**Kick-off: flying wing reconnaissance drone**

Survey crews, search teams and land wardens want to look over the next ridge without a runway or a vehicle. We will build them an unarmed electric flying wing that one person throws by hand and that sends live forward video to its pilot. Plan for 1,000 aircraft a year.

What it has to do:
- Carry a 500 g customer payload of up to 95 × 55 × 40 mm, and fly equally well without it.
- Stay up for 30 minutes with the payload, cover 20 km in that time, and reach 120 km/h in a dash.
- Weigh no more than 1.6 kg ready to fly without payload, with a span of no more than 1.4 m.
- Come apart for carrying, with no piece longer than 750 mm, and go together with one hand tool at most.
- Take a 6 g pull-up with the payload aboard.
- Land on short grass with no prepared strip, in dry weather up to 35 °C.
- Let the user change the battery while the payload stays in place.
- Keep controls and video alive if the motor's supply shorts.

What it must fit:
- Users' field chargers: 14.4 V lithium-ion, XT60 plug, five-pole balance lead.
- Users' ground station: control at 868 MHz, video at 5.8 GHz.
- Users' spare electronics: 36 mm square boards with holes on a 30.5 mm square.

Factory cost should stay near €450, electronics and battery included. Users will break airframes, so spare airframe pieces must be cheap too.

We are a small model aircraft maker. We have no laminating crew, and we cannot weld to battery cells. Please plan around both.

# The design

**What the brief turns into**

Loaded mass is about 1.4 + 0.5 = 1.9 kg. At 6 g the lift is 1.9 × 9.81 × 6 = 112 N. A wing panel covering 385 mm of a 1,236 mm span takes about 35 N, centred 180 mm from its root, so the root moment is 6.3 N m. A grass landing at 1.5 m/s sink brings in 0.5 × 1.9 × 1.5² = 2.1 J. A tailless aircraft also has to balance ahead of its neutral point, with and without payload, and this decides most of the layout.

**Decisions**

1. **Airframe of moulded bead foam, about 35 g a litre.** Laid-up composite would be stiffer, but we have no laminators and €450 leaves no hours for them. Wire-cut foam needs no moulds, but every bay would then be cut by hand. Moulding forms bays, channels and hinges in one shot and makes spares cheap. It asks for 1.5° of draft and for trailing edges of 3 mm on the panels and 4.5 mm on the body.

2. **Propeller at the tail.** A propeller in the nose would sweep 127 mm round the centreline, across the camera's view, and meet the grass first. Behind the tail it is also some 300 mm behind the throwing hand. On release, though, its blades sweep past that hand. The flight controller therefore keeps the motor stopped until 0.5 s after it has felt 2 g forward for 0.05 s.
   - The weakest throw that it feels, 2 g over 1 m of swing, takes 0.32 s and ends at 6.3 m/s. The motor starts 0.55 − 0.32 = 0.23 s after release, with the aircraft 1.4 m on. The hand follows by about 0.5 m and the propeller is 0.3 m behind it, which leaves 0.6 m between them.
   - A throw at 8 m/s takes 0.25 s, so full thrust comes about 0.5 s after release. Loaded, the wing carries about half the weight until then. Thrown 15° upward, the aircraft rises 2.1 × 0.5 = 1.0 m and falls back 0.5 × 4.9 × 0.5² = 0.6 m. An estimated 15 N of thrust needs another 0.5 s to reach 10 m/s, and the aircraft levels out about 0.7 m below the hand. Thrown level, it would be in the grass by then.
   - A swing broken off in the hand starts the motor too. The user's guide must say so, and that the motor is armed only for the throw. The flight controller must also cancel the start when it feels the swing braked; it doesn't yet.

3. **Battery in the nose, payload behind it.** The neutral point is estimated at 242 mm behind the nose and the empty balance at 221 mm.
   - The 0.58 kg pack lies crosswise at 87 mm. Swapped to the payload's place at 166 mm, it would move the balance back by 0.58/1.4 × 79 = 33 mm, behind the neutral point.
   - The payload at 166 mm moves the balance forward by only 0.5/1.9 × 55 = 14 mm. In the nose it would move it 35 mm.

4. **Twelve 18650 cells, four in series and three in parallel.** That gives 14.4 V × 7.8 Ah = 112 Wh. Using 80 per cent in 30 minutes allows 180 W. Cruise at 15 m/s with a lift-to-drag ratio of 7 takes 18.6/7 × 15 = 40 W of thrust power, or roughly 105 W from the pack with electronics. Two cells in parallel would leave little reserve and take 0.19 kg out of the nose, which puts the balance at about 242 mm, on the neutral point. The pack is bought welded.

5. **Camera in a fairing on the left leading edge.** At the nose's centre, its 22.5 mm long bracket would push the pack back and use up over a third of the 21 mm balance margin. At 97 mm off centre, the nose lies about 80° off the lens axis, outside half of a 120° view.

6. **Panels on a carbon joiner, with plywood ribs.**
   - The 8 × 6 mm tube has a section modulus of 34 mm³, so 6.3 N m gives 183 MPa. Carbon tube with its fibres lengthwise takes about 600.
   - A 128 mm sleeve bonded only to foam would press on it with 6 × 6,300/(10 × 128²) = 0.23 MPa, and this foam starts to crush near 0.15.
   - Two ribs 100 mm apart therefore tie the sleeve to a 5 × 3 mm carbon spar. The outer rib takes 63 N. Two shear planes of 2.5 × 3 mm carry it at 4 MPa, and would shear at 240 N.
   - Outboard of that rib the spar sees about 3.2 N m, or 300 MPa, half of what such tube takes.

7. **A tongue against twist, one screw against sliding.** Elevon deflection at speed twists a panel with about 680 Pa × 0.108 m² × 0.28 m × 0.08 = 1.6 N m. A plywood tongue 108 mm ahead of the joiner takes it as 15 N. One M4 screw from below locks each panel, and the servo plug mates as the panel slides on.

8. **Elevons moulded with the panels.** Separate hinges would have to be glued into foam. A foam web 1 mm thick needs no glue, but isn't shown to hold: the servo's 12.5 N at stall over 60 mm of its length is 0.2 MPa, and when the rod pulls, this foam starts to crush near 0.15. The web must be thicker (2 mm gives 0.1 MPa), and its filling in the mould and its flexing life tested.

9. **One 9 g servo per elevon.** At 120 km/h and 8° the hinge needs about 680 Pa × 0.0206 m² × 0.052 m × 0.1 = 0.07 N m. The servo gives 0.1 running and 0.2 at stall. Servo arm and horn levers are both about 16 mm. The 2 mm steel rod buckles near 180 N over 90 mm. Servo end points are 25° each way and the hinge allows 28°.

10. **Direct drive: 1,000 rpm/V outrunner, 10 × 6 inch propeller.** Standing, it takes 0.39 N m and 43 A, or 47 A on a full pack. The motor allows 50 A in bursts and 35 A steadily, the speed controller 60 A and the pack 105 A. At 14,500 rpm the pitch speed is 14,500/60 × 0.152 = 36.7 m/s, or 132 km/h. The mount is a cup 30 mm across and 28 mm long with two keys. At 0.46 N m its glue sees about 0.01 MPa.

11. **Three fused branches on the power board.** 60 A feeds the motor, 1.5 A the video transmitter, and 3 A the 5 V converter for servos, receiver and navigation. A motor short blows only its own fuse.

12. **Belly landing and a belly grip.** Wheels add mass and catch in grass, while foam springs back. A rigid propeller blade that stopped pointing down would reach 86 mm below the belly and could break. The propeller, rated for 14,500 rpm, therefore folds: when the speed controller brakes the motor, the blades trail aft from hinges 14 mm off the shaft. It weighs about 7 g more than a rigid one, which moves the balance 7/1,416 × 322 = 1.6 mm aft. Two finger pockets, 22 × 52 mm and about 19 mm deep, have their front walls 211 mm behind the nose, between the loaded and empty balance points, so the throw hardly pitches the aircraft.

13. **Battery change past the payload.** A 6 mm stop holds the pack forward. The pack lifts over it, slides 11 mm aft and comes up through the hatch, clear of the payload's fences.

14. **Magnets for the hatch and the body's covers.** Suction on the hatch at 120 km/h is about 680 Pa × 0.041 m² = 28 N. Four magnet pairs hold 56 N.

**Making**

- Shells, covers, panels, winglets: steam-moulded bead foam. Only the upper shell needs a slide, for the tail socket.
- Tray, stop, fences, ribs, tongues, nut plates, transmitter seat: laser-cut birch plywood. Tongues and nut plates are then bevelled.
- Horns and servo arms: injection-moulded PA6, 2,000 of each a year. Motor mount: moulded PA6-GF30, for stiffness under the motor.
- Camera bracket: printed PA12, which saves a mould with side actions.
- Servo covers: die-cut ABS sheet. Pushrods: threaded stainless wire. Spacers: turned acetal.
- Power board: four-layer FR4 with 2 oz copper.
- Bought: pack, its label, low-cell buzzer, motor, folding propeller, servos, speed controller, radios, aerials, camera, carbon tubes, ball links, magnets, straps, screws.

**Assembly and service**

1. Build the tray with stop, fences and boards, and wind on the four straps. Glue it and the transmitter seat into the lower shell.
2. Add the body sleeve, control aerial and camera bracket, then glue on the upper shell with its nut plates and magnets.
3. Push the root sockets in from outside and draw their leads through the straight moulded channels.
4. Fit speed controller, receiver, buzzer, camera and whip. Screw the motor to its mount, glue the mount into the tail, and plug in the three phase leads.
5. Build each frame of sleeve, ribs, spar, tongue and plug, and glue it into its panel from below. Add servo, cover, winglet, stiffener, horn and rod.
6. Push the joiner through the body, slide the panels on, screw them, strap in the pack, push its balance plug onto the buzzer, fit the propeller and the covers, then check the balance.

Boards lift off their studs from above; the power board reaches 6 mm under the bridge behind the hatch, so it then comes forward before it comes out. Ramped troughs under the tray let a new strap be threaded.

**Check against the brief**

- Payload: size met, the seat takes 106 × 63 × 45 mm. Flight with and without it is to be tested; the estimated balance points, 207 and 221 mm, both lie ahead of the neutral point.
- 30 minutes and 20 km: to be tested; the estimate takes 105 of 180 W, and 15 m/s gives 27 km.
- 120 km/h: to be tested; pitch speed is only a tenth higher, even on a full pack. Thrust and drag must be worked out first; a propeller of more pitch but less diameter, to stay within the motor's 50 A, is the remedy.
- Mass: met on the estimate of 1.4 kg, against 1.6. It depends on holding the foam density, since heavier foam also moves the balance aft.
- Span: met, 1,236 of 1,400 mm.
- Longest piece: met, a panel with winglet at about 650 of 750 mm, corner to corner.
- One tool: met, a 2.5 mm hexagon key.
- 6 g: joiner, spar and ribs hold by calculation; foam and glue lines are to be tested under static load.
- Hand launch: to be tested. Stall is near 10 m/s loaded, so the motor must take over soon after the throw. By the estimate above, the loaded aircraft needs a throw of about 8 m/s, 15° upward.
- Grass landing, with the folding propeller, and cooling at 35 °C: to be tested. The open vents suit dry weather only.
- Battery change with payload in place: not shown, with only 0.3 mm between the pack and the front fences. The pack's greatest length must be agreed with its maker, or the fences moved aft.
- Motor short: separate fuses provided; to be tested. The pack's voltage dips until the 60 A fuse blows, so the converter and video transmitter need capacitors sized to bridge that, behind diodes that keep them from draining into the short.
- Charger and board interfaces: met. Radio: frequencies met, range to be tested; the ground control aerial must be held level to match the flat V aerial on board.
- €450 and cheap spares: not costed; prices at 1,000 a year are needed before release. Moulded foam, laser-cut plywood and stock electronics serve it.

Weak spots, still open: full throttle exceeds the motor's steady rating, so it is for launch and dashes, and the flight controller must limit its time. The pack has no protection board; fuses and the speed controller's 12 V cut-off stand guard. Neither keeps a pack that is left plugged in from running flat, and such cells can catch fire at the next charge. A cut-off in the pack could trip in flight and take the controls with it, so a buzzer on the balance plug warns when a cell falls to 3.3 V, and a label on the pack forbids charging once any cell has fallen below its maker's limit. The buzzer sits under the hatch, beside the power board. It draws on the pack even when the XT60 plug is pulled, so the user's guide must say that both plugs are pulled after each flight. How far it is heard is to be tested, and a pack left where nobody hears it still runs flat. We must ask the buyer whether the field chargers refuse such cells; if not, board and buzzer need a cut-off that works only on the ground. The propeller's blades trail only when the motor is braked; landed with the motor turning, they may break, so the guide must have the pilot stop it first. The empty balance margin is only about 6 per cent of the mean chord; the neutral point must be worked out more closely, and the nose ballasted if it lies further forward.

design.py (build123d, millimetres) builds the pieces and their assembly, and ends with product, the parts list, where each made piece names the folder of its shop programs. Its other words: bodies: what moves as one, the first standing still; joins: how the copies of a body hold; joints: a tree, each at 0 in the pose drawn; loops: pins that close a linkage; cables: drawn only; order: each copy with the way it comes from, and how far; show: about six seconds of the product at work; limbs: a latch, tab or flap that bends as part of its piece; yearly: how many are made in a year; spec: the ratings, loads, sizes and flows of such a product; drives: what moves each axis; tools: tool points with their payload; balances: it walks, flies, swims or balances. Part 1 of 3:

FILE: design.py
"""Flying wing observation drone. x runs toward the left wing, y from the nose to the tail, z up from the belly."""
import math
from bisect import bisect
from functools import cache

from build123d import *


# ---- Wing. Points in a rib are (y, z).
ROOT_X, TIP_X = 190, 575
ROOT_NOSE, TIP_NOSE = (106, 29.5), (341, 44)
ROOT_TAIL, TIP_TAIL = (447, 32), (560, 50)
ROOT_HINGE_Y, TIP_HINGE_Y = 390, 508
EDGE_T, BODY_EDGE_T = 3, 4.5  # trailing edges, as thin as bead foam fills
# Reflexed section, per cent of the chord: station, above, below
AEROFOIL = [(0, 0, 0), (0.5, 0.85, 0.6), (2, 1.85, 1.2), (5, 3.1, 1.85), (10, 4.3, 2.4), (20, 5.45, 2.85), (30, 5.7, 2.95),
            (45, 5.15, 2.8), (60, 3.85, 2.35), (75, 2.2, 1.65), (90, 0.7, 0.75), (100, 0, 0)]
RIB_POINTS = 22
TRIP_SHARE = 0.04  # fine groove behind the leading edge
DRAFT = 1.5

# ---- Centre body
SPLIT_Z = 30  # glue line between the shells
TAIL_Y, MOTOR_Z = 497, 41
NOSE_BLEND, NOSE_R, TAIL_R = 29, 58, 18
# Trailing edge: x, y, z
BODY_TAIL = [(-18, 499, MOTOR_Z), (0, 505, MOTOR_Z), (18, 499, MOTOR_Z), (33, 488, 41), (57, 464, 40), (74, 451, 38), (91, 443, 36),
             (115, 437, 34), (140, 435, 33), (165, 436, 32), (200, 440, 31)]
# Fuselage: y, crown, keel, half width of the back, half width of the belly
FUSELAGE = [(0, 58, 13, 135, 160), (60, 73, 4, 135, 180), (110, 83, 0, 132, 188), (165, 88, 0, 126, 188), (240, 89, 0, 118, 188),
            (315, 85, 4, 102, 160), (360, 80, 8, 90, 125), (430, 72, 14, 70, 80), (505, 63, 19, 62, 62)]
# Fin: z, front, rear, half thickness
FIN = [(58, 345, 482, 11), (72, 348, 479, 10.5), (82, 359, 477, 9), (88, 394, 475, 7.5), (94, 425, 472, 5.5), (98, 444, 468, 3.8), (99.5, 452, 464, 2.2)]
FIN_LEVELS = [58, 66, 73, 79, 83, 86, 89, 92, 95, 97, 98.3, 99.1, 99.5]
# Camera fairing: y, inner x, outer x, bottom, top
FAIRING = [(20, 84, 110, 17, 34), (26, 77, 116, 13.5, 37), (36, 71, 123, 12.5, 39), (52, 67, 131, 12.5, 41), (78, 72, 141, 17, 41), (104, 92, 144, 24, 38)]
# Roof of the equipment bay: y, half width, foam above it
VAULT = [(52, 58, 6), (63, 66, 6.5), (100, 74, 13), (160, 76, 16), (205, 76, 13), (262, 72, 12), (300, 58, 12), (340, 50, 14), (400, 28, 12), (440, 19, 10)]
FLOOR_Z, REAR_FLOOR_Z, SIDE_FLOOR_Z = 13, 19, 24
MAIN_BAY = [(60, 52.5), (68, 64), (70, 100), (70, 203), (35, 203), (35, 284)]
GRIP_X, GRIP_Y, GRIP, GRIP_Z = 54, 237, (22, 52), 20  # finger pockets in the belly for the hand launch, from the balance point aft
REAR_BAY = [(50, 272), (46, 340), (26, 398), (16, 426)]
BELLY_PAN = [(215, -20), (215, 356), (100, 380), (76, 401), (34, 448)]  # outline of the lower shell
CHANNEL_H, SIDE_LEAD_Y = 6, 220  # cable channels

# ---- Covers and vents. Outlines are one half, as (x, y).
SEAT_Z, COVER_GAP = 42, 0.4
HATCH, HATCH_R = [(98, 63), (98, 274)], 24
REAR_COVER = [(78, 301), (78, 337), (47, 414), (40, 432)]
SIDE_X, SIDE_Y, SIDE_W, SIDE_L = 133, 192, 57, 86
SIDE_TAB, SIDE_LIP, LIP_SEAT_Z = (10, 20), (20, 72), 45
FINGER_DIP, NAIL_GRIP, NAIL_Z = (11, 11), 3.5, 53  # the dip's length and depth, and the undercut of the tab beside it
SIDE_BAY, SIDE_DUCT_W = (45, 56), 30
INLET_Y, INLET = 159, (62, 12)
ROUND_Y, ROUND_D = 242, 26
SIDE_INLET_Y, SIDE_OUTLET_Y, SIDE_VENT = 131, 254, (28, 11)
# Ramps: y, half width, depth
INLET_RAMP = [(70, 7, -0.5), (88, 12, 1.5), (104, 19, 3.5), (120, 26, 5.5), (138, 30, 7.5), (156, 30.5, 9.5)]
SIDE_INLET_RAMP = [(91, 2, -0.5), (100, 6, 2), (112, 10.5, 5), (128, 13.5, 9)]
SIDE_OUTLET_RAMP = [(257, 13.5, 7), (286, 13.5, 4.3), (325, 9, 2.8), (368, 3, -0.5)]
REAR_VENT = [(64, 371), (68.5, 392), (53, 392), (60, 371)]  # the rear cover's rim is its inner wall
REAR_VENT_X, REAR_VENT_RAMP = 60, [(389, 7.5, 5), (402, 10.5, 4), (416, 7, 2), (429, 2, -0.5)]
NOSE_STEP = [(47, 40, 1.6), (52, 38, 1.2), (57, 34, 0.7), (61, 33, -0.3)]
MAGNET_D, MAGNET_H = 8, 3  # a pair holds 14 N
HATCH_MAGNETS = [(s * x, y) for s in (1, -1) for x, y in ((86, 112), (85, 254))]
REAR_MAGNETS = [(s * 57, 350) for s in (1, -1)]
SIDE_MAGNETS = [(SIDE_X, SIDE_Y + s * 35.5) for s in (1, -1)]

# ---- Winglet: a flat stub, a bend, and a blade that leans outward
STUB, BEND_R, BEND_ANGLE, BEND_END = 8, 20, 79, 44
# Ribs: run from the wing tip, nose, tail, share of the wing's thickness above and below, how far the tail is turned inward
WINGLET = [(-20, -12, 213, 1, 1, 0), (0, 0, 219, 1, 1, 0), (12, 9, 222, 0.93, 1, 0.5), (24, 20, 224, 0.78, 1, 2), (36, 31, 226, 0.68, 0.95, 4.5),
           (60, 47, 230, 0.62, 0.9, 7), (85, 65, 234, 0.55, 0.8, 8), (103, 79, 241, 0.44, 0.66, 8), (113, 89, 245, 0.3, 0.46, 8), (118, 103, 247, 0.12, 0.2, 8)]
WINGLET_RAKE = 0.05  # the top edge climbs toward the rear
LAP, LAP_Y = 16, (385, 470)  # half lap under the wing tip

# ---- Spars and panel joint
JOINER_Y, JOINER_Z, JOINER_D, JOINER_L = 286, 33, 8, 635
SLEEVE_D, SLEEVE_BORE, BODY_SLEEVE_L, WING_SLEEVE_L = 10, 8.3, 378, 128
SPAR_D, SPAR_L, SPAR_SHARE, SPAR_DEPTH = 5, 400, 0.3, 3.5  # it ends 11 short of the winglet's lap
STIFFENER_D, STIFFENER_L, STIFFENER_Y = 2, 340, 31
PLY, ROOT_PLY, NUT_PLY = 3, 4, 6
TONGUE_Y, TONGUE_W, TONGUE_IN, TONGUE_OUT, LOCK_X = 178, 28, 27, 50, 175
TONGUE_BEVEL, NUT_BEVEL, LEAD_IN, MOUTH_FLARE = 1, 1.5, 30, 2  # lead-ins: heights, and their angle
NUT_PLATE = (22, 40)
# Two plywood ribs tie the spar to the sleeve, 100 apart: 63 N on the outer one at 6 g with the payload, against 240 N to shear the wood under the sleeve
ROOT_RIB_X, OUTER_RIB_X, RIB_TOP = 191.5, 291.5, 41  # the root rib is sunk, so that the spar goes right through it
ROOT_RIB_Y, OUTER_RIB_Y = (156, 208, 250, 325), (250, 298)  # corners of their lower edges
TEE_FLANGE, TEE_BARREL = (15, 1), (5.5, 5)  # DIN 1624 M4: across, high
ROOT_PLUG_X, ROOT_PLUG_Y, ROOT_PLUG, PLUG_NOSE, SERVO_CHANNEL = 190.4, 312, (12, 13, 7), (7, 9, 3.6), (9, 6)

# ---- Elevon and linkage. Places are along the hinge, behind it and above it.
ELEVON_SLOPE, ELEVON_T, ELEVON_GAPS = 4, 10.5, (2.5, 4.5)
HINGE_GAP, HINGE_BEVEL, HINGE_LAND = 3, 2.5, 2
# The elevon is moulded with its panel, on a web of foam under a shallow crease. The servo's 12.5 N at stall, spread over 60 of it, is 0.2 MPa
WEB_T, CREASE = 1, 0.5
HORN_S, HORN_H, HORN_T, HORN_FOOT = 156.5, 15, 2, (4, 25)
HORN_DEPTH, HORN_FLANGE = 7, (6, 2.6)
ARM_S, ARM_R, ARM_T, ARM_HUB = 154, 16, 2, 4.8
ARM_SLOT_S, ARM_SLOT = ARM_S + 1.5, (14, 22)  # the arm swings in it with the link's eye, screw head and nut
SERVO_AHEAD, SERVO_Z = 89, -4.3
SERVO, SERVO_END, SERVO_BOSS, SERVO_LUGS = (23, 12, 23), 6, 4, 32  # 9 g class case: long, thick, high
SPLINE_D, SPLINE_H, SPLINE_TEETH = 4.8, 3.5, 20
SERVO_COVER = (52, 42, 1)
BALL_D, BALL_STAND, BALL_TOP, LINK_L = 4.8, 3.5, 2, 18
ROD_D, ROD_L, ROD_THREAD = 2, 73, 11
SERVO_TRAVEL, ELEVON_TRAVEL = 25, 28  # end points set in the flight controller, and what the hinge allows

# ---- Drive
MOUNT_D, MOUNT_T, CUP_D, CUP_L, CUP_WALL, CUP_KEY = 38, 2.5, 30, 28, 2, (2.2, 18)
MOTOR_PCD = 19  # four M3, the usual base of a 28 mm stator
LEAD_SLOT_R = 10.3
TAIL_DUCT = (19.5, 23.5)
BELL_D, BELL_L, PROP_SEAT, SHAFT_D, SHAFT_L = 35, 33, 38.5, 5, 66
BELL_SEAM, ADAPTER_Z = 28, 35.5
STATOR_D, STATOR_Z, STATOR_TEETH, POLES = 28, (9, 23), 12, 14
BEARING, BEARING_Z = (11, 5), (2, 21)  # size 685
PROP_D, PROP_PITCH, PROP_HUB, PROP_ANGLE = 254, 152, (16, 11), 4
PROP_HINGE, PROP_FORK, PROP_LUG = 14, (13, 9), (7, 6)  # the hinges' distance from the shaft; width and height of the forks and of the blades' roots
# Blade: radius, chord, thickness
BLADE = [(19, 10, 6), (25, 18, 4.5), (33, 23, 3.4), (55, 21, 2.6), (85, 16, 1.9), (110, 10.5, 1.3), (122, 7, 1), (PROP_D / 2, 3.5, 0.7)]
ESC, ESC_Y = (26, 52, 10), 356
BULLET_D, BULLET_PIN, BULLET_PITCH, BULLET_SOCKET_L, BULLET_PLUG_L = 5, (3.5, 8), 6, 10, 14  # 3.5 mm bullet connectors

# ---- Battery: four groups of three 18650 cells
CELL_D, CELL_L, CELL_PITCH = 18.4, 65, 18.5
PACK_FRONT, STRIP_T, STRIP_W, TAB_L, CARD_T, SHRINK_T = 53, 0.3, 12, 18, 0.5, 0.3
PACK_LABEL = (80, 17, 0.2)  # behind the straps
TERMINAL_CAP, PACK_LEAD_D, BALANCE_LEAD_D = (20, 12, 7), 3.4, 3  # the cap's length, its width, and how far it stands out
STRAP_W, STRAP_T, STRAP_Y, TROUGH = 16, 1.2, (71, 91), (18, 3, 10)  # the troughs' width and depth, and the ramp at each end

# ---- Tray and payload seat
# The pack lies crosswise in the nose. The wing balances at y = 221, and at 207 with the payload; its neutral point is at 242.
TRAY_FRONT, TRAY_REAR, BOARD_SEAT_W, TRAY_WINDOW = 54, 278, 64, (70, 40)
PAYLOAD_SEAT, PAYLOAD_STRAP_PITCH = (106, 63), 20  # takes a load 45 high
PACK_SLIDE = 11  # room ahead of the seat, in which the pack comes out from under the nose deck while the payload stays
STOP, FENCE, TENON_W = (80, 6), (44, 12), 10  # length, and height above the tray

# ---- Electronics
STACK_Y, STACK_PITCH, BOARD_T, SMALL_BOARD = 242, 30.5, 1.6, 36  # the usual 30.5 mm pattern
POWER_BOARD, POWER_BOARD_R = (56, 76), 3
# Connectors on the power board, from its middle
BOARD_PLACES = {"battery": (-17, -31), "esc": (0, 33), "servo left": (23.5, 22), "servo right": (-23.5, 22), "throttle": (14, 33),
                "video": (-23.5, 4), "controller": (23.5, 2)}
XT60, XT60_PITCH, XT60_SOCKET_H, XT60_PLUG_H = (15.6, 8.2), 7.2, 15.5, 8.5
SPACER_D, SPACER_BORE, SPACER_H, DAMPER_H = 6, 3.2, 4, 9
VTX_SEAT = (41, 44)
BUZZER, BUZZER_PINS = (25, 30, 11), (3.6, 7.5)  # its case, and the pins' length and height above the shelf
CAMERA_X, CAMERA_Y, CAMERA_Z, CAMERA, LENS_D, LENS_L = 97, 44, 28.5, (22, 15, 22), 18, 19
BRACKET_T, BRACKET_H = 3, 20
BRACKET_SINK, DRIVER_D = 1.6, 6  # the sunk screw head, and the way for a driver to it
CAMERA_LEAD = [(CAMERA_X + 2.5, CAMERA_Y + 11), (65, 106)]
GPS_Y, GPS_Z, GPS_TILT, GPS_W = 335, 80, 6, 44
WHIP_FOOT, WHIP_LEAN, WHIP_L = (-125, 252.5), (-12, -10), 119
RECEIVER = (12, 19, 4)
# The dipole's arms are a quarter wave at 868 MHz each. They lie in a V about the line of flight, so that it is strongest ahead and astern
DIPOLE_ARM, DIPOLE_SPREAD, DIPOLE_D, DIPOLE_FEED = 82, 42, 2.8, (130, 192, 28)

TRAY_TOP = FLOOR_Z + PLY
BOARD_Z = TRAY_TOP + SPACER_H
CONTROLLER_Z = BOARD_Z + BOARD_T + DAMPER_H
VTX_Z = SIDE_FLOOR_Z + PLY + SPACER_H
MOTOR_Y = TAIL_Y + MOUNT_T
PACK_SECTION = (5 * CELL_PITCH + CELL_D, CELL_PITCH + CELL_D)
PACK_HALF = CELL_L / 2 + STRIP_T + CARD_T
PACK_X = PACK_SECTION[0] / 2 + SHRINK_T
PACK_Y = PACK_FRONT + PACK_HALF + SHRINK_T
PACK_REAR = 2 * PACK_Y - PACK_FRONT
PACK_Z = TRAY_TOP + SHRINK_T + PACK_SECTION[1] / 2
PACK_TOP = 2 * PACK_Z - TRAY_TOP
PACK_LEAD_X = PACK_X + 2 * STRIP_T + PACK_LEAD_D / 2
STOP_Y = PACK_REAR + 0.3 + PLY / 2
PAYLOAD_Y = STOP_Y + PACK_SLIDE + (PLY + PAYLOAD_SEAT[1]) / 2
PAYLOAD_STRAP_Y = [PAYLOAD_Y + s * PAYLOAD_STRAP_PITCH / 2 for s in (-1, 1)]
SEAT_X = PAYLOAD_SEAT[0] / 2 + 2 * PLY
# Fences round the payload seat: x, y, turn
FENCES = [*((s * (PAYLOAD_SEAT[0] + PLY) / 2, PAYLOAD_Y, 90) for s in (1, -1)),
          *((s * (FENCE[0] / 2 + 2), PAYLOAD_Y + end * (PAYLOAD_SEAT[1] + PLY) / 2, 0) for end in (-1, 1) for s in (1, -1))]
DIPOLE_WAYS = [Vector(0, -1, 0).rotate(Axis.Z, s * DIPOLE_SPREAD) for s in (1, -1)]
STACK_HOLES = [(i * STACK_PITCH / 2, j * STACK_PITCH / 2) for i in (1, -1) for j in (1, -1)]
MOTOR_HOLES = [(i * MOTOR_PCD / math.sqrt(8), j * MOTOR_PCD / math.sqrt(8)) for i in (1, -1) for j in (1, -1)]
LEAN = math.tan(math.radians(DRAFT))
WEB_Z = -CREASE - WEB_T / 2


# ================================================================ Lines of the airframe
def curve(rows, at, column=1):
    """A column of a table, read on a smooth curve that doesn't overshoot its rows."""
    xs, ys = [r[0] for r in rows], [r[column] for r in rows]
    rates = [(b - a) / (q - p) for p, q, a, b in zip(xs, xs[1:], ys, ys[1:])]
    slopes = [rates[0], *(2 * p * q / (p + q) if p * q > 0 else 0 for p, q in zip(rates, rates[1:])), rates[-1]]
    k = min(max(bisect(xs, at) - 1, 0), len(xs) - 2)
    h = xs[k + 1] - xs[k]
    t = (at - xs[k]) / h
    return (1 + 2 * t) * (1 - t) ** 2 * ys[k] + t * (1 - t) ** 2 * h * slopes[k] + t * t * (3 - 2 * t) * ys[k + 1] + t * t * (t - 1) * h * slopes[k + 1]


def steps(first, last, count):
    return [first + (last - first) * k / (count - 1) for k in range(count)]


def evenly(rows, count):
    """The table again, at even steps of its first column."""
    return [(at, *(curve(rows, at, c) for c in range(1, len(rows[0])))) for at in steps(rows[0][0], rows[-1][0], count)]


def both_halves(half):
    return [*half, *((-x, y) for x, y in reversed(half))]


def along_span(root, tip, x):
    return [a + (b - a) * (abs(x) - ROOT_X) / (TIP_X - ROOT_X) for a, b in zip(root, tip)]


def rounding(distance, radius):
    """0 at an edge, rising on a quarter circle to 1."""
    return math.sqrt(1 - (1 - min(max(distance / radius, 0), 1)) ** 2)


def chord_shares(last=1.0):
    """Stations of a rib, closer together at its ends."""
    return [(1 - math.cos(a)) / 2 for a in steps(0, math.acos(1 - 2 * last), RIB_POINTS)]


def section_height(share, chord, side, fullness=1.0, edge_t=EDGE_T):
    """The skin above (side 1) or below (-1) the chord line."""
    share = min(max(share, 0), 1)
    table = [(math.sqrt(at / 100), above, below) for at, above, below in AEROFOIL]
    edge = edge_t / 2 * share * rounding((1 - share) * chord, 2 * EDGE_T)
    return side * (fullness * curve(table, math.sqrt(share), 1 if side > 0 else 2) * chord / 100 + edge)


def wing_point(x, share, side):
    (y0, z0), (y1, z1) = along_span(ROOT_NOSE, TIP_NOSE, x), along_span(ROOT_TAIL, TIP_TAIL, x)
    return Vector(x, y0 + (y1 - y0) * share, z0 + (z1 - z0) * share + section_height(share, y1 - y0, side))


def wing_share(x, y):
    nose, tail = along_span(ROOT_NOSE, TIP_NOSE, x)[0], along_span(ROOT_TAIL, TIP_TAIL, x)[0]
    return (y - nose) / (tail - nose)


def body_chord(x):
    """Nose and tail of the centre body at x: the wing's leading edge, rounded over the middle."""
    apex = along_span(ROOT_NOSE, TIP_NOSE, 0)[0]
    return along_span(ROOT_NOSE, TIP_NOSE, x)[0] - apex * max(1 - abs(x) / NOSE_BLEND, 0) ** 2, curve(BODY_TAIL, abs(x))


def body_z(x, y, side=1):
    """The centre body's skin: the wing section, with the fuselage blended over it."""
    nose, tail = body_chord(x)
    share = min(max((y - nose) / (tail - nose), 0), 1)
    level = BODY_TAIL[-1][2]
    middle = ROOT_NOSE[1] + (level - ROOT_NOSE[1]) * share + (curve(BODY_TAIL, abs(x), 2) - level) * share ** 10
    wing = middle + section_height(share, tail - nose, side, edge_t=BODY_EDGE_T)
    height, half_width = (curve(FUSELAGE, y, c) for c in ((1, 3) if side > 0 else (2, 4)))
    shoulder = max(1 - (abs(x) / half_width) ** 3, 0) ** 2.6
    return wing + (height - wing) * shoulder * rounding(y - nose, NOSE_R) * rounding(tail - y, TAIL_R)


def skin_line(points, up, round_tail=True):
    """One side of a rib. It leaves the nose, and meets a round tail, square to the chord."""
    first, last = points[1] - points[0], points[-1] - points[-2]
    ways = [up * first.dot(up), up * last.dot(up) if round_tail else last]
    return Edge.make_spline(points, ways, parameters=list(range(len(points))), scale=False)


def arch(top, foot_z, lean, pitch=0.0):
    """A closed section: a curve through the points, and sides that spread to a flat at foot_z."""
    top = [Vector(p.X, p.Y + pitch * (p.Z - foot_z), p.Z) for p in top]
    feet = [Vector(p.X + s * lean * abs(p.Z - foot_z), p.Y - pitch * (p.Z - foot_z), foot_z) for p, s in ((top[0], -1), (top[-1], 1))]
    return Wire([Edge.make_spline(top, parameters=list(range(len(top)))), Edge.make_line(top[-1], feet[1]), Edge.make_line(feet[1], feet[0]), Edge.make_line(feet[0], top[0])])


def hinge_point(x, y):
    return wing_point(x, wing_share(x, y), 1)


HINGE_ROOT, HINGE_TIP = hinge_point(ROOT_X, ROOT_HINGE_Y), hinge_point(TIP_X, TIP_HINGE_Y)
HINGE_WAY = (HINGE_TIP - HINGE_ROOT).normalized()
AFT = Vector(0, 0, 1).cross(HINGE_WAY).normalized()
HINGE = Plane(HINGE_ROOT, x_dir=HINGE_WAY, z_dir=HINGE_WAY.cross(AFT))  # level across the hinge
ELEVON = Plane(HINGE_ROOT, x_dir=HINGE_WAY, z_dir=HINGE.z_dir.rotate(Axis((0, 0, 0), HINGE_WAY), -ELEVON_SLOPE))  # the elevon's upper face
HINGE_SWEEP = math.degrees(math.atan2(HINGE_WAY.Y, HINGE_WAY.X))
WING_PLACES = {s: Pos(s * ROOT_X, ROOT_HINGE_Y, 0) * Rot(0, 0, s * HINGE_SWEEP) for s in (1, -1)}  # in a panel's own frame the hinge lies over the x axis
WINGLET_PLACE = Pos(TIP_X, *TIP_NOSE) * Rot(math.degrees(math.atan2(TIP_TAIL[1] - TIP_NOSE[1], TIP_TAIL[0] - TIP_NOSE[0])), 0, 0)
GPS_PLACE = Pos(0, GPS_Y, GPS_Z) * Rot(-GPS_TILT, 0, 0)
MOTOR_PLACE = Pos(0, MOTOR_Y, MOTOR_Z) * Rot(-90, 0, 0)
PACK_PLACE = Pos(0, PACK_Y, PACK_Z) * Rot(0, 0, 90)  # the cells lie along the pack's own x, which points aft


def on_rib(x, behind, above):
    """Where a line parallel to the hinge crosses the rib at x."""
    start = ELEVON.from_local_coords((0, behind, above))
    return start + HINGE_WAY * ((x - start.X) / HINGE_WAY.X)


# ================================================================ Features that several pieces share
def pocket(outline, floor_z, depth, radius=3.0, grow=0.0, plane=Plane.XY, draft=DRAFT):
    """A drafted pocket on a polygon. It opens upward, or downward if depth is negative."""
    with BuildPart() as tool:
        with BuildSketch(plane.offset(floor_z)) as floor:
            Polygon(*outline, align=None)
            if radius:
                fillet(floor.vertices(), radius)
            if grow:
                offset(amount=grow)
        face = floor.sketch.face()
        way = plane.z_dir * math.copysign(1, depth)
        extrude(face if face.normal_at().dot(way) > 0 else -face, amount=abs(depth), taper=-draft)
    return tool.part


def rectangle(x, y, width, length):
    return [(x + i * width / 2, y + j * length / 2) for i, j in ((-1, -1), (1, -1), (1, 1), (-1, 1))]


def round_pocket(x, y, diameter, floor_z, depth):
    return Solid.make_cone(diameter / 2, diameter / 2 + LEAN * abs(depth), abs(depth), Plane((x, y, floor_z), z_dir=(0, 0, depth)))


def magnet_seats(places, way):
    """Pockets in the seat's face: way 1 in the body, -1 in a cover."""
    return [round_pocket(x, y, MAGNET_D + 0.05, SEAT_Z - way * MAGNET_H, way * (MAGNET_H + 1)) for x, y in places]


def groove(start, end, diameter, depth=25.0, plane=Plane.XY):
    """A round-bottomed groove for a tube or a lead. It opens downward, or upward if depth is negative."""
    start, end = Vector(start), Vector(end)
    way, radius = (end - start).normalized(), diameter / 2 + 0.05
    mouth = radius + LEAN * abs(depth)
    with BuildPart() as tool:
        with BuildSketch(Plane(start, x_dir=plane.z_dir.cross(way), z_dir=way)):
            with BuildLine():
                ThreePointArc((radius, 0), (0, math.copysign(radius, depth)), (-radius, 0))
                Polyline((-radius, 0), (-mouth, -depth), (mouth, -depth), (radius, 0))
            make_face()
        extrude(amount=(end - start).length, dir=way)
    return tool.part


def ramp(x, rows):
    """A scoop whose floor follows the centre body's upper skin."""
    sections = [arch([Vector(at, y, body_z(at, y) - depth) for at in steps(x - half, x + half, 7)], 110, 0.1) for y, half, depth in evenly(rows, 7)]
    return Solid.make_loft(sections)


def shallow(x, y, size, depth):
    return ramp(x, [(y + s * size[1] / 2, size[0] / 2, depth) for s in (-1, 1)])


def end_cut(nose, tail, way):
    """What is cut from the end of a moulding, so that its face has draft above and below the line from nose to tail."""
    along = (tail - nose).normalized()
    plane = Plane(nose - along * 60, x_dir=(way, 0, 0), z_dir=along)
    with BuildPart() as tool:
        with BuildSketch(plane):
            Polygon((0, 0), (-30 * LEAN / 2, 30), (60, 30), (60, -30), (-30 * LEAN / 2, -30), align=None)
        extrude(amount=(tail - nose).length + 160, dir=along)
    return tool.part


def other_side(shapes):
    return [s.mirror(Plane.YZ) for s in shapes]


def on_both_sides(shapes):
    return [*shapes, *other_side(shapes)]


# ================================================================ Centre body
def fin():
    """The low fin ahead of the motor: lens sections, one above the other."""
    sections = []
    for z in FIN_LEVELS:
        front, rear, half = (curve(FIN, z, c) for c in (1, 2, 3))
        line = [(front + (rear - front) * (1 - math.cos(a)) / 2, half * math.sin(a) ** 0.8 * (1 - 0.3 * max(math.cos(a), 0) ** 2)) for a in steps(0, math.pi, 11)]
        sections.append(Wire([skin_line([Vector(s * round(w, 6), y, z) for y, w in line], Vector(1, 0, 0)) for s in (1, -1)]))
    return Solid.make_loft(sections)


def fairing():
    """The camera's fairing, moulded with the left leading edge."""
    sections = []
    for y, inner, outer, bottom, top in evenly(FAIRING, 12):
        across = [((inner + outer) / 2 - (outer - inner) / 2 * math.cos(a), round(math.sin(a), 9) ** 0.7) for a in steps(0, math.pi, 11)]
        widest = ROOT_NOSE[1] + 0.3
        sections.append(Wire([skin_line([Vector(x, y, widest + (z - widest) * rise) for x, rise in across], Vector(0, 0, 1)) for z in (top, bottom)]))
    return Solid.make_loft(sections)


@cache
def body_skin():
    """The centre body as one lofted solid, a little wider and longer than it ends."""
    ribs = []
    for x in steps(-ROOT_X - 6, ROOT_X + 6, 45):
        nose, tail = body_chord(x)
        stations = [nose + (tail - nose) * share for share in chord_shares()]
        ribs.append(Wire([skin_line([Vector(x, y, round(body_z(x, y, side), 5)) for y in stations], Vector(0, 0, 1)) for side in (1, -1)]))
    return Solid.make_loft(ribs)


@cache
def centre_body():
    """The outside of the centre body, from which its shells and covers are cut."""
    with BuildPart() as body:
        add(body_skin())
        add([fin(), fairing()])
        add(on_both_sides([end_cut(Vector(ROOT_X, 0, SPLIT_Z), Vector(ROOT_X, TAIL_Y, SPLIT_Z), 1)]), mode=Mode.SUBTRACT)
        with BuildSketch(Plane.XZ.offset(-TAIL_Y)):  # face for the motor mount
            with Locations((0, MOTOR_Z)):
                Rectangle(80, 80)
        extrude(amount=-20, mode=Mode.SUBTRACT)
    return body.part


@cache
def vault():
    """The room under the nose deck, hatch, bridge and rear cover."""
    rows, sections = evenly(VAULT, 18), []
    for k, (y, half, foam) in enumerate(rows):
        roof = [Vector(x, y, body_z(x, y) - foam) for x in steps(-half, half, 9)]
        sections.append(arch(roof, SPLIT_Z - 5, LEAN, LEAN * ((k == 0) - (k == len(rows) - 1))))
    return Solid.make_loft(sections)


def side_cover_outline():
    inner, outer, tab = SIDE_X - SIDE_W / 2, SIDE_X + SIDE_W / 2, SIDE_X - SIDE_W / 2 - SIDE_TAB[0]
    front, rear = SIDE_Y - SIDE_L / 2, SIDE_Y + SIDE_L / 2
    return [(inner, front), (outer, front), (outer, rear), (inner, rear), (inner, SIDE_Y + SIDE_TAB[1] / 2), (tab, SIDE_Y + SIDE_TAB[1] / 2),
            (tab, SIDE_Y - SIDE_TAB[1] / 2), (inner, SIDE_Y - SIDE_TAB[1] / 2)]


def hatch_plug(grow=0.0):
    return pocket(both_halves(HATCH), SEAT_Z, 62, HATCH_R, grow - 0.5)


def rear_cover_plug(grow=0.0):
    return pocket(both_halves(REAR_COVER), SEAT_Z, 62, 5, grow - 0.5)


def side_cover_plug(grow=0.0):
    """The cover's outline, and the thinner lip on its outer side."""
    with BuildPart() as plug:
        add(pocket(side_cover_outline(), SEAT_Z, 30, 3, grow))
        add(pocket(rectangle(SIDE_X + (SIDE_W + SIDE_LIP[0]) / 2 - 5, SIDE_Y, SIDE_LIP[0] + 10, SIDE_LIP[1]), LIP_SEAT_Z, 24, 3, grow))
    return plug.part


def belly_plug(grow=0.0):
    """The lower shell's share of the centre body."""
    return pocket(both_halves(BELLY_PAN), SPLIT_Z, -40, 8, grow)


def camera_pocket():
    """Room for the camera in its bracket, and a trough for the lens."""
    room = rectangle(CAMERA_X, CAMERA_Y + 3.5, CAMERA[0] + 2 * BRACKET_T + 0.1, CAMERA[1] + 8)
    return [pocket(room, CAMERA_Z - CAMERA[2] / 2, 40, 0.5), groove((CAMERA_X, 8, CAMERA_Z), (CAMERA_X, CAMERA_Y, CAMERA_Z), LENS_D + 0.5, -30)]


def driver_way(depth):
    """Each shell's half of the hole through which a driver reaches the camera's outer screw"""
    return groove((CAMERA_X, CAMERA_Y, CAMERA_Z), (CAMERA_X + 40, CAMERA_Y, CAMERA_Z), DRIVER_D, depth)


def tongue_mouth(z, way):
    """The flare above (way 1) or below (-1) the mouth of a tongue's slot, whose wall is at z"""
    slope = Plane((ROOT_X, TONGUE_Y, z + way * MOUTH_FLARE), x_dir=(1, 0, 0), z_dir=(0, 0, 1)).rotated((0, -way * (LEAD_IN - 10), 0))
    return pocket(rectangle(0, 0, 14, TONGUE_W + 2), 0, -way * 6, 0, plane=slope, draft=LEAD_IN - 8)


def root_socket_seat(way):
    """The upper (way 1) or lower (-1) half of the root socket's seat, with a shoulder behind it, and of the straight channel for its lead"""
    length, width, height = ROOT_PLUG
    return [pocket(rectangle(ROOT_X, ROOT_PLUG_Y, 2 * length + 0.2, width + 0.1), SPLIT_Z + way * height / 2, -way * 5, 0),
            pocket(rectangle(112, ROOT_PLUG_Y, 140, SERVO_CHANNEL[0]), SPLIT_Z + way * SERVO_CHANNEL[1] / 2, -way * 4, 0)]


def upper_shell_top_cuts():
    """What the upper half of the mould forms."""
    side = [side_cover_plug(COVER_GAP), pocket(rectangle(SIDE_X, SIDE_Y, *SIDE_BAY), SPLIT_Z - 1, 20), *magnet_seats(SIDE_MAGNETS, 1),
            ramp(SIDE_X, SIDE_INLET_RAMP), ramp(SIDE_X, SIDE_OUTLET_RAMP), ramp(REAR_VENT_X, REAR_VENT_RAMP),
            *(pocket(rectangle(SIDE_X, y, *SIDE_VENT), SPLIT_Z + 2, 35) for y in (SIDE_INLET_Y, SIDE_OUTLET_Y)),
            pocket(REAR_VENT, SPLIT_Z + 2, 35, 1)]
    return [hatch_plug(COVER_GAP), rear_cover_plug(COVER_GAP), *magnet_seats(HATCH_MAGNETS + REAR_MAGNETS, 1), ramp(0, NOSE_STEP),
            *camera_pocket(), *on_both_sides(side)]


def upper_shell_under_cuts():
    """What the lower half of the mould forms"""
    roof, lead_z = SPLIT_Z + CHANNEL_H, SPLIT_Z + CHANNEL_H / 2
    duct = rectangle(SIDE_X, (SIDE_INLET_Y + SIDE_OUTLET_Y) / 2, SIDE_DUCT_W, SIDE_OUTLET_Y - SIDE_INLET_Y + SIDE_VENT[1] + 2)
    side = [pocket(duct, roof - 0.5, -8),
            pocket(rectangle(94, SIDE_LEAD_Y, 56, 12), roof, -8),  # leads to the side bay
            *root_socket_seat(1), tongue_mouth(SPLIT_Z, 1),
            pocket(rectangle(49, 381.5, 44, 24), roof, -8),  # cooling air to the rear vent
            pocket(rectangle(LOCK_X, TONGUE_Y, NUT_PLATE[0] + 0.2, NUT_PLATE[1] + 0.2), SPLIT_Z + NUT_PLY, -8, 2),
            round_pocket(LOCK_X, TONGUE_Y, TEE_FLANGE[0] + 1, SPLIT_Z + NUT_PLY + 3, -5)]
    return [belly_plug(0.2), vault(), groove((-ROOT_X - 5, JOINER_Y, JOINER_Z), (ROOT_X + 5, JOINER_Y, JOINER_Z), SLEEVE_D, 6),
            groove(*((x, y, lead_z) for x, y in CAMERA_LEAD), CHANNEL_H, 5), driver_way(3), *on_both_sides(side)]


def tail_socket():
    """What the slide forms: the keyed socket of the motor mount, and the way for the phase leads and for a key to the motor's screws"""
    with BuildPart() as slide:
        with BuildSketch(Plane(MOTOR_PLACE).offset(-MOUNT_T - CUP_L - 0.5)):
            Circle(CUP_D / 2 + 0.05)
            Rectangle(2 * CUP_KEY[1] + 0.2, CUP_KEY[0] + 0.2)
        extrude(amount=CUP_L + 10)
        with BuildSketch(Plane(MOTOR_PLACE).offset(VAULT[-1][0] - 4 - MOTOR_Y)):
            RectangleRounded(*TAIL_DUCT, 1.5)
        extrude(amount=50)
    return slide.part


@cache
def make_upper_shell():
    with BuildPart() as shell:
        add(centre_body())
        add(upper_shell_under_cuts(), mode=Mode.SUBTRACT)
        add(upper_shell_top_cuts(), mode=Mode.SUBTRACT)
        add(tail_socket(), mode=Mode.SUBTRACT)
    return shell.part


def strap_trough(y, half_width):
    """A strap's way under the tray. Its ramps lead a new strap down at one edge of the tray and up at the other"""
    width, depth, run = TROUGH
    floor = FLOOR_Z - depth
    with BuildPart() as tool:
        with BuildSketch(Plane.XZ.offset(-y)) as section:
            Polygon(*both_halves([(half_width - 2, floor), (half_width - 2 + run, FLOOR_Z + 1)]), align=None)
            fillet(section.vertices().group_by(Axis.Y)[0], 15)
        extrude(amount=width / 2, both=True)
    return tool.part


def lower_shell_top_cuts():
    """Bays, and room for the straps, screw heads, joiner, tongues, root sockets and dipole"""
    side_bay = rectangle(SIDE_X, (SIDE_INLET_Y + SIDE_OUTLET_Y) / 2, SIDE_BAY[0], SIDE_OUTLET_Y - SIDE_INLET_Y + SIDE_VENT[1] + 4)
    side = [pocket(side_bay, SIDE_FLOOR_Z, 10), pocket(rectangle(ROOT_X, TONGUE_Y, 2 * TONGUE_IN + 3, TONGUE_W + 0.4), SPLIT_Z - PLY - 0.2, 8, 2),
            tongue_mouth(SPLIT_Z - PLY - 0.2, -1), round_pocket(LOCK_X, TONGUE_Y, 9, 8, 26), *root_socket_seat(-1)]
    heads = [round_pocket(x0 + x, y0 + y, 8, z - 2.5, 4) for x0, y0, z in ((0, STACK_Y, FLOOR_Z), (-SIDE_X, SIDE_Y, SIDE_FLOOR_Z)) for x, y in STACK_HOLES]
    troughs = [*(strap_trough(y, PACK_X) for y in STRAP_Y), *(strap_trough(y, SEAT_X) for y in PAYLOAD_STRAP_Y)]
    dipole = [groove(Vector(DIPOLE_FEED) + way * 15, Vector(DIPOLE_FEED) + way * (DIPOLE_ARM + 0.5), DIPOLE_D + 0.2, -4) for way in DIPOLE_WAYS]
    return [pocket(both_halves(MAIN_BAY), FLOOR_Z, 22, 6), pocket(both_halves(REAR_BAY), REAR_FLOOR_Z, 16, 6), *troughs, *dipole,
            groove((-ROOT_X - 5, JOINER_Y, JOINER_Z), (ROOT_X + 5, JOINER_Y, JOINER_Z), SLEEVE_D, -4), *camera_pocket(), driver_way(-4), *heads, *on_both_sides(side)]


def lower_shell_under_cuts():
    """Thumb and fingers pinch the keel between these pockets, and throw against their steep front walls"""
    return on_both_sides([pocket(rectangle(GRIP_X, GRIP_Y, *GRIP), GRIP_Z, -26, 8)])


@cache
def make_lower_shell():
    with BuildPart() as shell:
        add(centre_body())
        add(belly_plug(), mode=Mode.INTERSECT)
        add(lower_shell_top_cuts(), mode=Mode.SUBTRACT)
        add(lower_shell_under_cuts(), mode=Mode.SUBTRACT)
    return shell.part


def hatch_top_cuts():
    """The air inlet with its ramp, the round opening, and a notch and finger dip for each side cover's tab."""
    notch_x = SIDE_X - SIDE_W / 2 - SIDE_TAB[0]
    side = [pocket(rectangle(notch_x + 6, SIDE_Y, 13.6, SIDE_TAB[1] + 1.6), SEAT_Z - 2, 40, 2),
            shallow(notch_x - FINGER_DIP[0] / 2 + 0.5, SIDE_Y, (FINGER_DIP[0], SIDE_TAB[1] - 3), FINGER_DIP[1])]
    return [ramp(0, INLET_RAMP), pocket(rectangle(0, INLET_Y, *INLET), 62, 35, 4), round_pocket(0, ROUND_Y, ROUND_D - 0.6, 68, 30), *on_both_sides(side)]


@cache
def make_hatch():
    with BuildPart() as hatch:
        add(body_skin())
        add(hatch_plug(), mode=Mode.INTERSECT)
        add([vault(), *magnet_seats(HATCH_MAGNETS, -1)], mode=Mode.SUBTRACT)
        add(hatch_top_cuts(), mode=Mode.SUBTRACT)
    return hatch.part


def rear_cover_top_cuts():
    """The satellite receiver's recess and the hole for its lead."""
    return [pocket(rectangle(0, 0, GPS_W + 1.5, GPS_W + 1.5), 0, 14, 2, plane=Plane(GPS_PLACE)), round_pocket(0, GPS_Y, 9, 62, 22)]


@cache
def make_rear_cover():
    with BuildPart() as cover:
        add(centre_body())
        add(rear_cover_plug(), mode=Mode.INTERSECT)
        add([vault(), *magnet_seats(REAR_MAGNETS, -1)], mode=Mode.SUBTRACT)
        add(rear_cover_top_cuts(), mode=Mode.SUBTRACT)
    return cover.part


def side_cover_top_cuts():
    """The crease between the cover and its lip."""
    return [shallow(SIDE_X + SIDE_W / 2 + 1.5, SIDE_Y, (1.5, SIDE_LIP[1] - 3), 0.6)]


def side_cover_under_cuts():
    """The magnets' pockets, and the undercut by which a fingertip lifts the tab"""
    tab_end = SIDE_X - SIDE_W / 2 - SIDE_TAB[0]
    return [*magnet_seats(SIDE_MAGNETS, -1), pocket(rectangle(tab_end + NAIL_GRIP - 2.5, SIDE_Y, 5, SIDE_TAB[1] + 3), NAIL_Z, -14, 0)]


@cache
def make_left_side_cover():
    with BuildPart() as cover:
        add(body_skin())
        add(side_cover_plug(), mode=Mode.INTERSECT)
        add([*side_cover_top_cuts(), *side_cover_under_cuts()], mode=Mode.SUBTRACT)
    return cover.part


@cache
def make_right_side_cover():
    with BuildPart() as cover:
        add(mirror(make_left_side_cover(), Plane.YZ, mode=Mode.PRIVATE))
    return cover.part


# ================================================================ Wing panels, elevons and winglets
def wing_parting(x):
    """The widest line of a panel's rib, from its nose to the hinge."""
    return wing_point(x, 0, 1) - Vector(0, 0, 0.3), on_rib(x, -HINGE_GAP / 2, WEB_Z)


def wing_rib(x):
    """A rib as far as the hinge: a narrow land, and a bevel below it that lets the elevon go down."""
    corners = [on_rib(x, -HINGE_GAP / 2, 0), on_rib(x, -HINGE_GAP / 2, -HINGE_LAND), on_rib(x, -HINGE_GAP / 2 - HINGE_BEVEL, -ELEVON_T)]
    skins = []
    for side, last in ((1, corners[0]), (-1, corners[-1])):
        points = [wing_point(x, share, side) for share in chord_shares(wing_share(x, last.Y))]
        skins.append(skin_line([*points[:-1], last], Vector(0, 0, 1), round_tail=False))
    return Wire([skins[0], *(Edge.make_line(a, b) for a, b in zip(corners, corners[1:])), skins[1]])


def elevon_blank():
    """The elevon with its hinge web, whose front edge reaches into the panel."""
    inner, outer, half = ROOT_X + ELEVON_GAPS[0], TIP_X - ELEVON_GAPS[1], HINGE_GAP / 2
    corners = [on_rib(inner, -8, 0), on_rib(outer, -8, 0), wing_point(outer, 1, 1), wing_point(inner, 1, 1)]
    chord = ELEVON.to_local_coords(corners[-1]).Y + 2
    with BuildPart() as elevon:
        with BuildSketch(Plane(HINGE_ROOT - HINGE_WAY * 20, x_dir=ELEVON.y_dir, z_dir=HINGE_WAY)):
            Polygon((half, 0), (half, -HINGE_LAND), (half + HINGE_BEVEL, -ELEVON_T), (chord, 0.2 - EDGE_T), (chord, 0), align=None)
            with Locations((0, WEB_Z)):
                Rectangle(HINGE_GAP + 2, WEB_T)
        extrude(amount=(HINGE_TIP - HINGE_ROOT).length + 60, dir=HINGE_WAY)
        add(pocket([(p.X, p.Y) for p in corners], 20, 40, 4, -0.6), mode=Mode.INTERSECT)
    return elevon.part


@cache
def wing_blank():
    with BuildPart() as wing:
        add(Solid.make_loft([wing_rib(ROOT_X - 4), wing_rib(TIP_X + 4)], ruled=True))
        add([end_cut(*wing_parting(ROOT_X), -1), end_cut(*wing_parting(TIP_X), 1)], mode=Mode.SUBTRACT)
        add(elevon_blank())
    return wing.part


def spar_line():
    """Start and direction of the spar, which begins in the root rib"""
    root, tip = (wing_point(x, SPAR_SHARE, -1) + Vector(0, 0, SPAR_D / 2 + SPAR_DEPTH) for x in (ROOT_RIB_X, TIP_X))
    return root, (tip - root).normalized()


def lap_outline(grow=0.0):
    return [(TIP_X - LAP - grow, LAP_Y[0] + 3 - grow), (TIP_X + 5, LAP_Y[0] - 1 - grow), (TIP_X + 5, LAP_Y[1] + 1 + grow), (TIP_X - LAP - grow, LAP_Y[1] - 3 + grow)]


LAP_Z = TIP_NOSE[1] + 3
SERVO_TOP = ARM_S - ARM_HUB - 0.5 - SERVO_BOSS  # the case's upper face, along the hinge
SERVO_MIDDLE = -SERVO_AHEAD - SERVO[0] / 2 + SERVO_END
SERVO_COVER_AT = (ARM_S - 14, SERVO_MIDDLE, SERVO_Z - SERVO[1] / 2 - 2.5)
SERVO_LEAD_AT = HINGE.from_local_coords((SERVO_TOP - SERVO[2], SERVO_MIDDLE - 7, SERVO_Z))
WING_LEAD_AT = Vector(ROOT_PLUG_X + ROOT_PLUG[0] + 8, ROOT_PLUG_Y, SPLIT_Z)
STIFFENER_AT = ELEVON.from_local_coords((HORN_S + 55 - STIFFENER_L / 2, STIFFENER_Y, -4.8))


def wing_under_cuts():
    """Grooves and pockets that open downward"""
    start, way = spar_line()
    roof, tilted = SERVO_Z + SERVO[1] / 2, {"plane": HINGE, "draft": DRAFT + 2}
    ribs = [pocket(rectangle(x, (ends[0] + ends[-1]) / 2, width, ends[-1] - ends[0] + 0.2), RIB_TOP, -24, 0)
            for x, width, ends in ((ROOT_RIB_X, 2 * ROOT_PLY, ROOT_RIB_Y), (OUTER_RIB_X + PLY / 2, PLY + 0.05, OUTER_RIB_Y))]
    return [groove(start - way * 6, start + way * (SPAR_L + 1), SPAR_D), *ribs,
            groove((ROOT_X - 6, JOINER_Y, JOINER_Z), (ROOT_X + WING_SLEEVE_L + 0.3, JOINER_Y, JOINER_Z), SLEEVE_D),
            pocket(rectangle(ROOT_X + TONGUE_OUT / 2 - 4, TONGUE_Y, TONGUE_OUT + 8.4, TONGUE_W + 0.2), SPLIT_Z, -22, 2),
            pocket(rectangle(ROOT_PLUG_X, ROOT_PLUG_Y, 2 * ROOT_PLUG[0], ROOT_PLUG[1] + 0.1), SPLIT_Z + ROOT_PLUG[2] / 2, -22, 0),  # ends in a shoulder behind the plug
            pocket(rectangle(WING_LEAD_AT.X - 5, ROOT_PLUG_Y, 14, SERVO_CHANNEL[0] - 1), SPLIT_Z + SERVO_CHANNEL[1] / 2, -20, 1),
            groove(WING_LEAD_AT, SERVO_LEAD_AT + Vector(4, 1, 0), 4.5),
            pocket(rectangle(SERVO_TOP - SERVO[2] / 2 + 2, SERVO_MIDDLE, SERVO[2] + SERVO_BOSS + 3, SERVO[0] + 0.3), roof, -26, 0.3, **tilted),
            pocket(rectangle(SERVO_TOP - 5.5, SERVO_MIDDLE, 3, SERVO_LUGS + 1), roof + 0.2, -26, 0, **tilted),
            pocket(rectangle(ARM_SLOT_S, -SERVO_AHEAD, *ARM_SLOT), 14, -40, 3, **tilted),  # slot for the arm
            pocket(rectangle(*SERVO_COVER_AT[:2], SERVO_COVER[0] + 0.6, SERVO_COVER[1] + 0.6), SERVO_COVER_AT[2], -12, 4, **tilted),
            pocket(lap_outline(0.1), LAP_Z, -18, 0),
            groove(STIFFENER_AT - HINGE_WAY, STIFFENER_AT + HINGE_WAY * (STIFFENER_L + 1), STIFFENER_D, 8),
            pocket(rectangle(HORN_S, sum(HORN_FOOT) / 2 + 0.5, HORN_T - 0.04, HORN_FOOT[1] - HORN_FOOT[0] - 3), 0.5, -14, 0, plane=ELEVON, draft=DRAFT + ELEVON_SLOPE - 0.5)]  # the horn's slot


def skin_groove(start, end):
    """A fine V line in the upper skin."""
    way = (end - start).normalized()
    with BuildPart() as tool:
        with BuildSketch(Plane(start, x_dir=Vector(0, 0, 1).cross(way), z_dir=way)):
            Polygon((0, -0.6), (2, 1.4), (-2, 1.4), align=None)
        extrude(amount=(end - start).length, dir=way)
    return tool.part


def wing_top_cuts():
    """The line behind the leading edge, the two lines that mark the servo's place, and a trough under the ball link."""
    trough = [HINGE.from_local_coords((ARM_S + BALL_STAND + s, behind - SERVO_AHEAD, SERVO_Z + ARM_R + above)) for s, behind, above in ((0, 4, -2), (-1.8, 34, 0))]
    marks = [[HINGE.from_local_coords((ARM_S + s, behind - SERVO_AHEAD, 0)) for s in (-32, 34)] for behind in (-5, 5)]
    return [groove(*trough, 6, -6), skin_groove(wing_point(ROOT_X - 3, TRIP_SHARE, 1), wing_point(TIP_X + 3, TRIP_SHARE, 1)),
            *(skin_groove(*(hinge_point(p.X, p.Y) for p in ends)) for ends in marks)]


@cache
def make_left_wing():
    """The panel with its elevon, in its own frame."""
    own = WING_PLACES[1].inverse()
    with BuildPart() as wing:
        add(own * wing_blank())
        add([own * cut for cut in wing_under_cuts()], mode=Mode.SUBTRACT)
        add([own * cut for cut in wing_top_cuts()], mode=Mode.SUBTRACT)
    return wing.part


@cache
def make_right_wing():
    with BuildPart() as wing:
        add(mirror(make_left_wing(), Plane.YZ, mode=Mode.PRIVATE))
    return wing.part


def winglet_path(run):
    """A point of the winglet's middle surface, and the way on from it."""
    bend = min(max(run - STUB, 0) / BEND_R, math.radians(BEND_ANGLE))
    way = Vector(math.cos(bend), 0, math.sin(bend))
    beyond = max(run - STUB - BEND_R * bend, 0)
    return Vector(min(run, STUB) + BEND_R * math.sin(bend), 0, BEND_R * (1 - math.cos(bend))) + way * beyond, way


def winglet_chord(run):
    """Nose and tail of a winglet's rib, and the way that its thickness lies."""
    nose, tail, toe = (curve(WINGLET, run, c) for c in (1, 2, 5))
    at, way = winglet_path(run)
    up = way.cross(Vector(0, 1, 0))
    rake = way * (WINGLET_RAKE * (tail - nose) / 2 * max((run - BEND_END) / (WINGLET[-1][0] - BEND_END), 0))
    return at + Vector(0, nose, 0) - rake, at + Vector(0, tail, 0) + rake + up * toe, up


@cache
def winglet_blank():
    """In the winglet's own frame, whose origin is the nose of the wing's tip rib."""
    ribs, top = [], WINGLET[-1][0]
    for run in [*steps(WINGLET[0][0], BEND_END, 11), *steps(BEND_END + 8, top - 11, 8), top - 5.5, top - 2, top]:
        nose, tail, up = winglet_chord(run)
        lines = [[nose + (tail - nose) * share + up * round(section_height(share, tail.Y - nose.Y, side, curve(WINGLET, run, column)), 5) for share in chord_shares()]
                 for side, column in ((1, 3), (-1, 4))]
        ribs.append(Wire([skin_line(line, up) for line in lines]))
    return Solid.make_loft(ribs)


def winglet_root_cut():
    """All that lies inboard of the wing's tip, but for the lap."""
    with BuildPart() as tool:
        with Locations((TIP_X, sum(LAP_Y) / 2, LAP_Z)):
            Box(200, 500, 130, align=(Align.MAX, Align.CENTER, Align.CENTER))
        with BuildSketch(Plane.XY.offset(LAP_Z)):
            Polygon(*lap_outline(), align=None)
        extrude(amount=70, dir=(0, 0, -1), mode=Mode.SUBTRACT)
    return WINGLET_PLACE.inverse() * tool.part


@cache
def make_left_winglet():
    with BuildPart() as winglet:
        add(winglet_blank())
        add(winglet_root_cut(), mode=Mode.SUBTRACT)
    return winglet.part


@cache
def make_right_winglet():
    with BuildPart() as winglet:
        add(mirror(make_left_winglet(), Plane.YZ, mode=Mode.PRIVATE))
    return winglet.part

# ================================================================ Small pieces that the maker makes
@cache
def make_horn():
    """x runs aft from the hinge line, z up from the elevon's face."""
    front, rear = HORN_FOOT
    with BuildPart() as horn:
        with BuildSketch(Plane.XZ) as blade:
            Polygon((-2.6, HORN_H - 2.4), (front, 1.6), (front, 0), (front + 2, 0), (front + 2, -HORN_DEPTH), (rear - 1, -HORN_DEPTH), (rear - 1, 0), (rear, 0), (rear, 1.6), (2.2, HORN_H + 2.7), align=None)
            with Locations((0, HORN_H)):
                Circle(3.6)
                Circle(1.05, mode=Mode.SUBTRACT)
        extrude(amount=HORN_T / 2, both=True)
        with BuildSketch():  # flange that bears on the foam, tapering aft
            wide, narrow = (width / 2 for width in HORN_FLANGE)
            Polygon((front - 1, -wide), (rear + 1, -narrow), (rear + 1, narrow), (front - 1, wide), align=None)
        extrude(amount=1.2)
    return horn.part


def spline_outline(play=0.0):
    """The 4.8 mm spline of a 9 g servo."""
    turn = math.pi / SPLINE_TEETH
    return [((r := SPLINE_D / 2 + play - 0.25 * (k % 2)) * math.cos(k * turn), r * math.sin(k * turn)) for k in range(2 * SPLINE_TEETH)]


@cache
def make_servo_arm():
    """z is the servo's axis, with the outer face on z = 0; the arm points along x."""
    with BuildPart() as arm:
        with BuildSketch():
            with BuildLine():
                Polyline((ARM_R + 4, 2.2), (0, 3.8), (0, -3.8), (ARM_R + 4, -2.2))
                ThreePointArc((ARM_R + 4, -2.2), (ARM_R + 6.2, 0), (ARM_R + 4, 2.2))
            make_face()
        extrude(amount=-ARM_T)
        Cylinder(3.9, ARM_HUB, align=(Align.CENTER, Align.CENTER, Align.MAX))
        with BuildSketch(Plane.XY.offset(-ARM_HUB)):
            Polygon(*spline_outline(0.02), align=None)
        extrude(amount=SPLINE_H - 0.5, mode=Mode.SUBTRACT)
        with Locations((0, 0), (ARM_R, 0), (ARM_R + 4, 0)):
            Hole(1.05)
    return arm.part


@cache
def make_pushrod():
    """Along z, threaded M2 at both ends."""
    with BuildPart() as rod:
        Cylinder(ROD_D / 2, ROD_L, align=(Align.CENTER, Align.CENTER, Align.MIN))
    return rod.part


@cache
def make_servo_cover():
    with BuildPart() as cover:
        with BuildSketch():
            RectangleRounded(*SERVO_COVER[:2], 4)
        extrude(amount=SERVO_COVER[2] / 2, both=True)
    return cover.part


@cache
def make_motor_mount():
    """A flanged cup. z points aft, and the motor's base stands on z = 0; -y is up."""
    with BuildPart() as mount:
        Cylinder(MOUNT_D / 2, MOUNT_T, align=(Align.CENTER, Align.CENTER, Align.MAX))
        with BuildSketch(Plane.XY.offset(-MOUNT_T)):  # cup and keys in the foam
            Circle(CUP_D / 2)
            Rectangle(2 * CUP_KEY[1], CUP_KEY[0])
        extrude(amount=-CUP_L, taper=0.7)
        with BuildSketch(Plane.XY.offset(-MOUNT_T)):
            Circle(CUP_D / 2 - CUP_WALL)
        extrude(amount=-CUP_L, taper=-0.7, mode=Mode.SUBTRACT)
        fillet(mount.edges().filter_by(Plane.XY.offset(-MOUNT_T)).filter_by_position(Axis.Z, -MOUNT_T, -MOUNT_T).filter_by(lambda e: (e @ 0.5).length < MOUNT_D / 2), 0.5)
        with BuildSketch():
            Circle(4.5)
            with Locations(*MOTOR_HOLES):
                Circle(1.65)
            with Locations((0, -LEAD_SLOT_R + 0.6)):
                SlotOverall(8.4, 5.4)
        extrude(amount=-MOUNT_T, mode=Mode.SUBTRACT)
    return mount.part


def tenons(length):
    """Where the two tenons of an upright strip lie along it."""
    return [(s * (length - TENON_W - 8) / 2, 0) for s in (1, -1)]


@cache
def make_tray():
    """Carries the battery, the payload and the board stack. The straps go round its edges, and the stop and the fences stand in its mortises."""
    seat_rear = FENCES[-1][1] + PLY / 2 + 1.5
    with BuildPart() as tray:
        with BuildSketch() as plan:
            Polygon(*both_halves([(PACK_X, TRAY_FRONT), (PACK_X, STOP_Y - 10), (SEAT_X, STOP_Y + 2), (SEAT_X, seat_rear), (BOARD_SEAT_W / 2, seat_rear), (BOARD_SEAT_W / 2, TRAY_REAR)]), align=None)
            fillet(plan.vertices(), 5)
            for (x, y, turn), (length, _) in (((0, STOP_Y, 0), STOP), *((place, FENCE) for place in FENCES)):
                with Locations(Pos(x, y) * Rot(0, 0, turn)), Locations(*tenons(length)):
                    Rectangle(TENON_W + 0.2, PLY + 0.15, mode=Mode.SUBTRACT)
            with Locations(*((x, STACK_Y + y) for x, y in STACK_HOLES)):
                Circle(1.6, mode=Mode.SUBTRACT)
            with Locations((0, PACK_Y)):
                RectangleRounded(*TRAY_WINDOW, 6, mode=Mode.SUBTRACT)
        extrude(amount=PLY)
    return tray.part


def upright(length, height):
    """A plywood strip that stands on y = 0, with two tenons that go through the tray."""
    with BuildPart() as strip:
        with BuildSketch() as face:
            Rectangle(length, height, align=(Align.CENTER, Align.MIN))
            fillet(face.vertices().group_by(Axis.Y)[-1], 3)
            with Locations(*tenons(length)):
                Rectangle(TENON_W, PLY - 0.2, align=(Align.CENTER, Align.MAX))
            chamfer(face.vertices().group_by(Axis.Y)[0], 0.6)
        extrude(amount=PLY / 2, both=True)
    return strip.part


@cache
def make_battery_stop():
    """Holds the pack forward at the launch. The pack lifts over it."""
    return upright(*STOP)


@cache
def make_fence():
    return upright(*FENCE)


def rib_face(x, thickness, corners):
    """A rib's face in (y, z), just inside the lower skin, with closed holes for the sleeve and for the spar, which crosses it at a slant."""
    start, way = spar_line()
    spar = start + way * ((x + thickness / 2 - start.X) / way.X)
    lower = [(y, round(wing_point(x + thickness, wing_share(x + thickness, y), -1).Z + 0.1, 1)) for y in corners]
    with BuildSketch() as face:
        Polygon(*lower, (corners[-1], RIB_TOP), (corners[0], RIB_TOP), align=None)
        fillet(face.vertices().group_by(Axis.X)[0] + face.vertices().group_by(Axis.X)[-1], 2)
        with Locations((JOINER_Y, JOINER_Z)):
            Circle(SLEEVE_D / 2 + 0.05, mode=Mode.SUBTRACT)
        with Locations((spar.Y, spar.Z)):
            SlotOverall(SPAR_D + 1 + thickness / 2, SPAR_D + thickness / 20, mode=Mode.SUBTRACT)
    return face.sketch
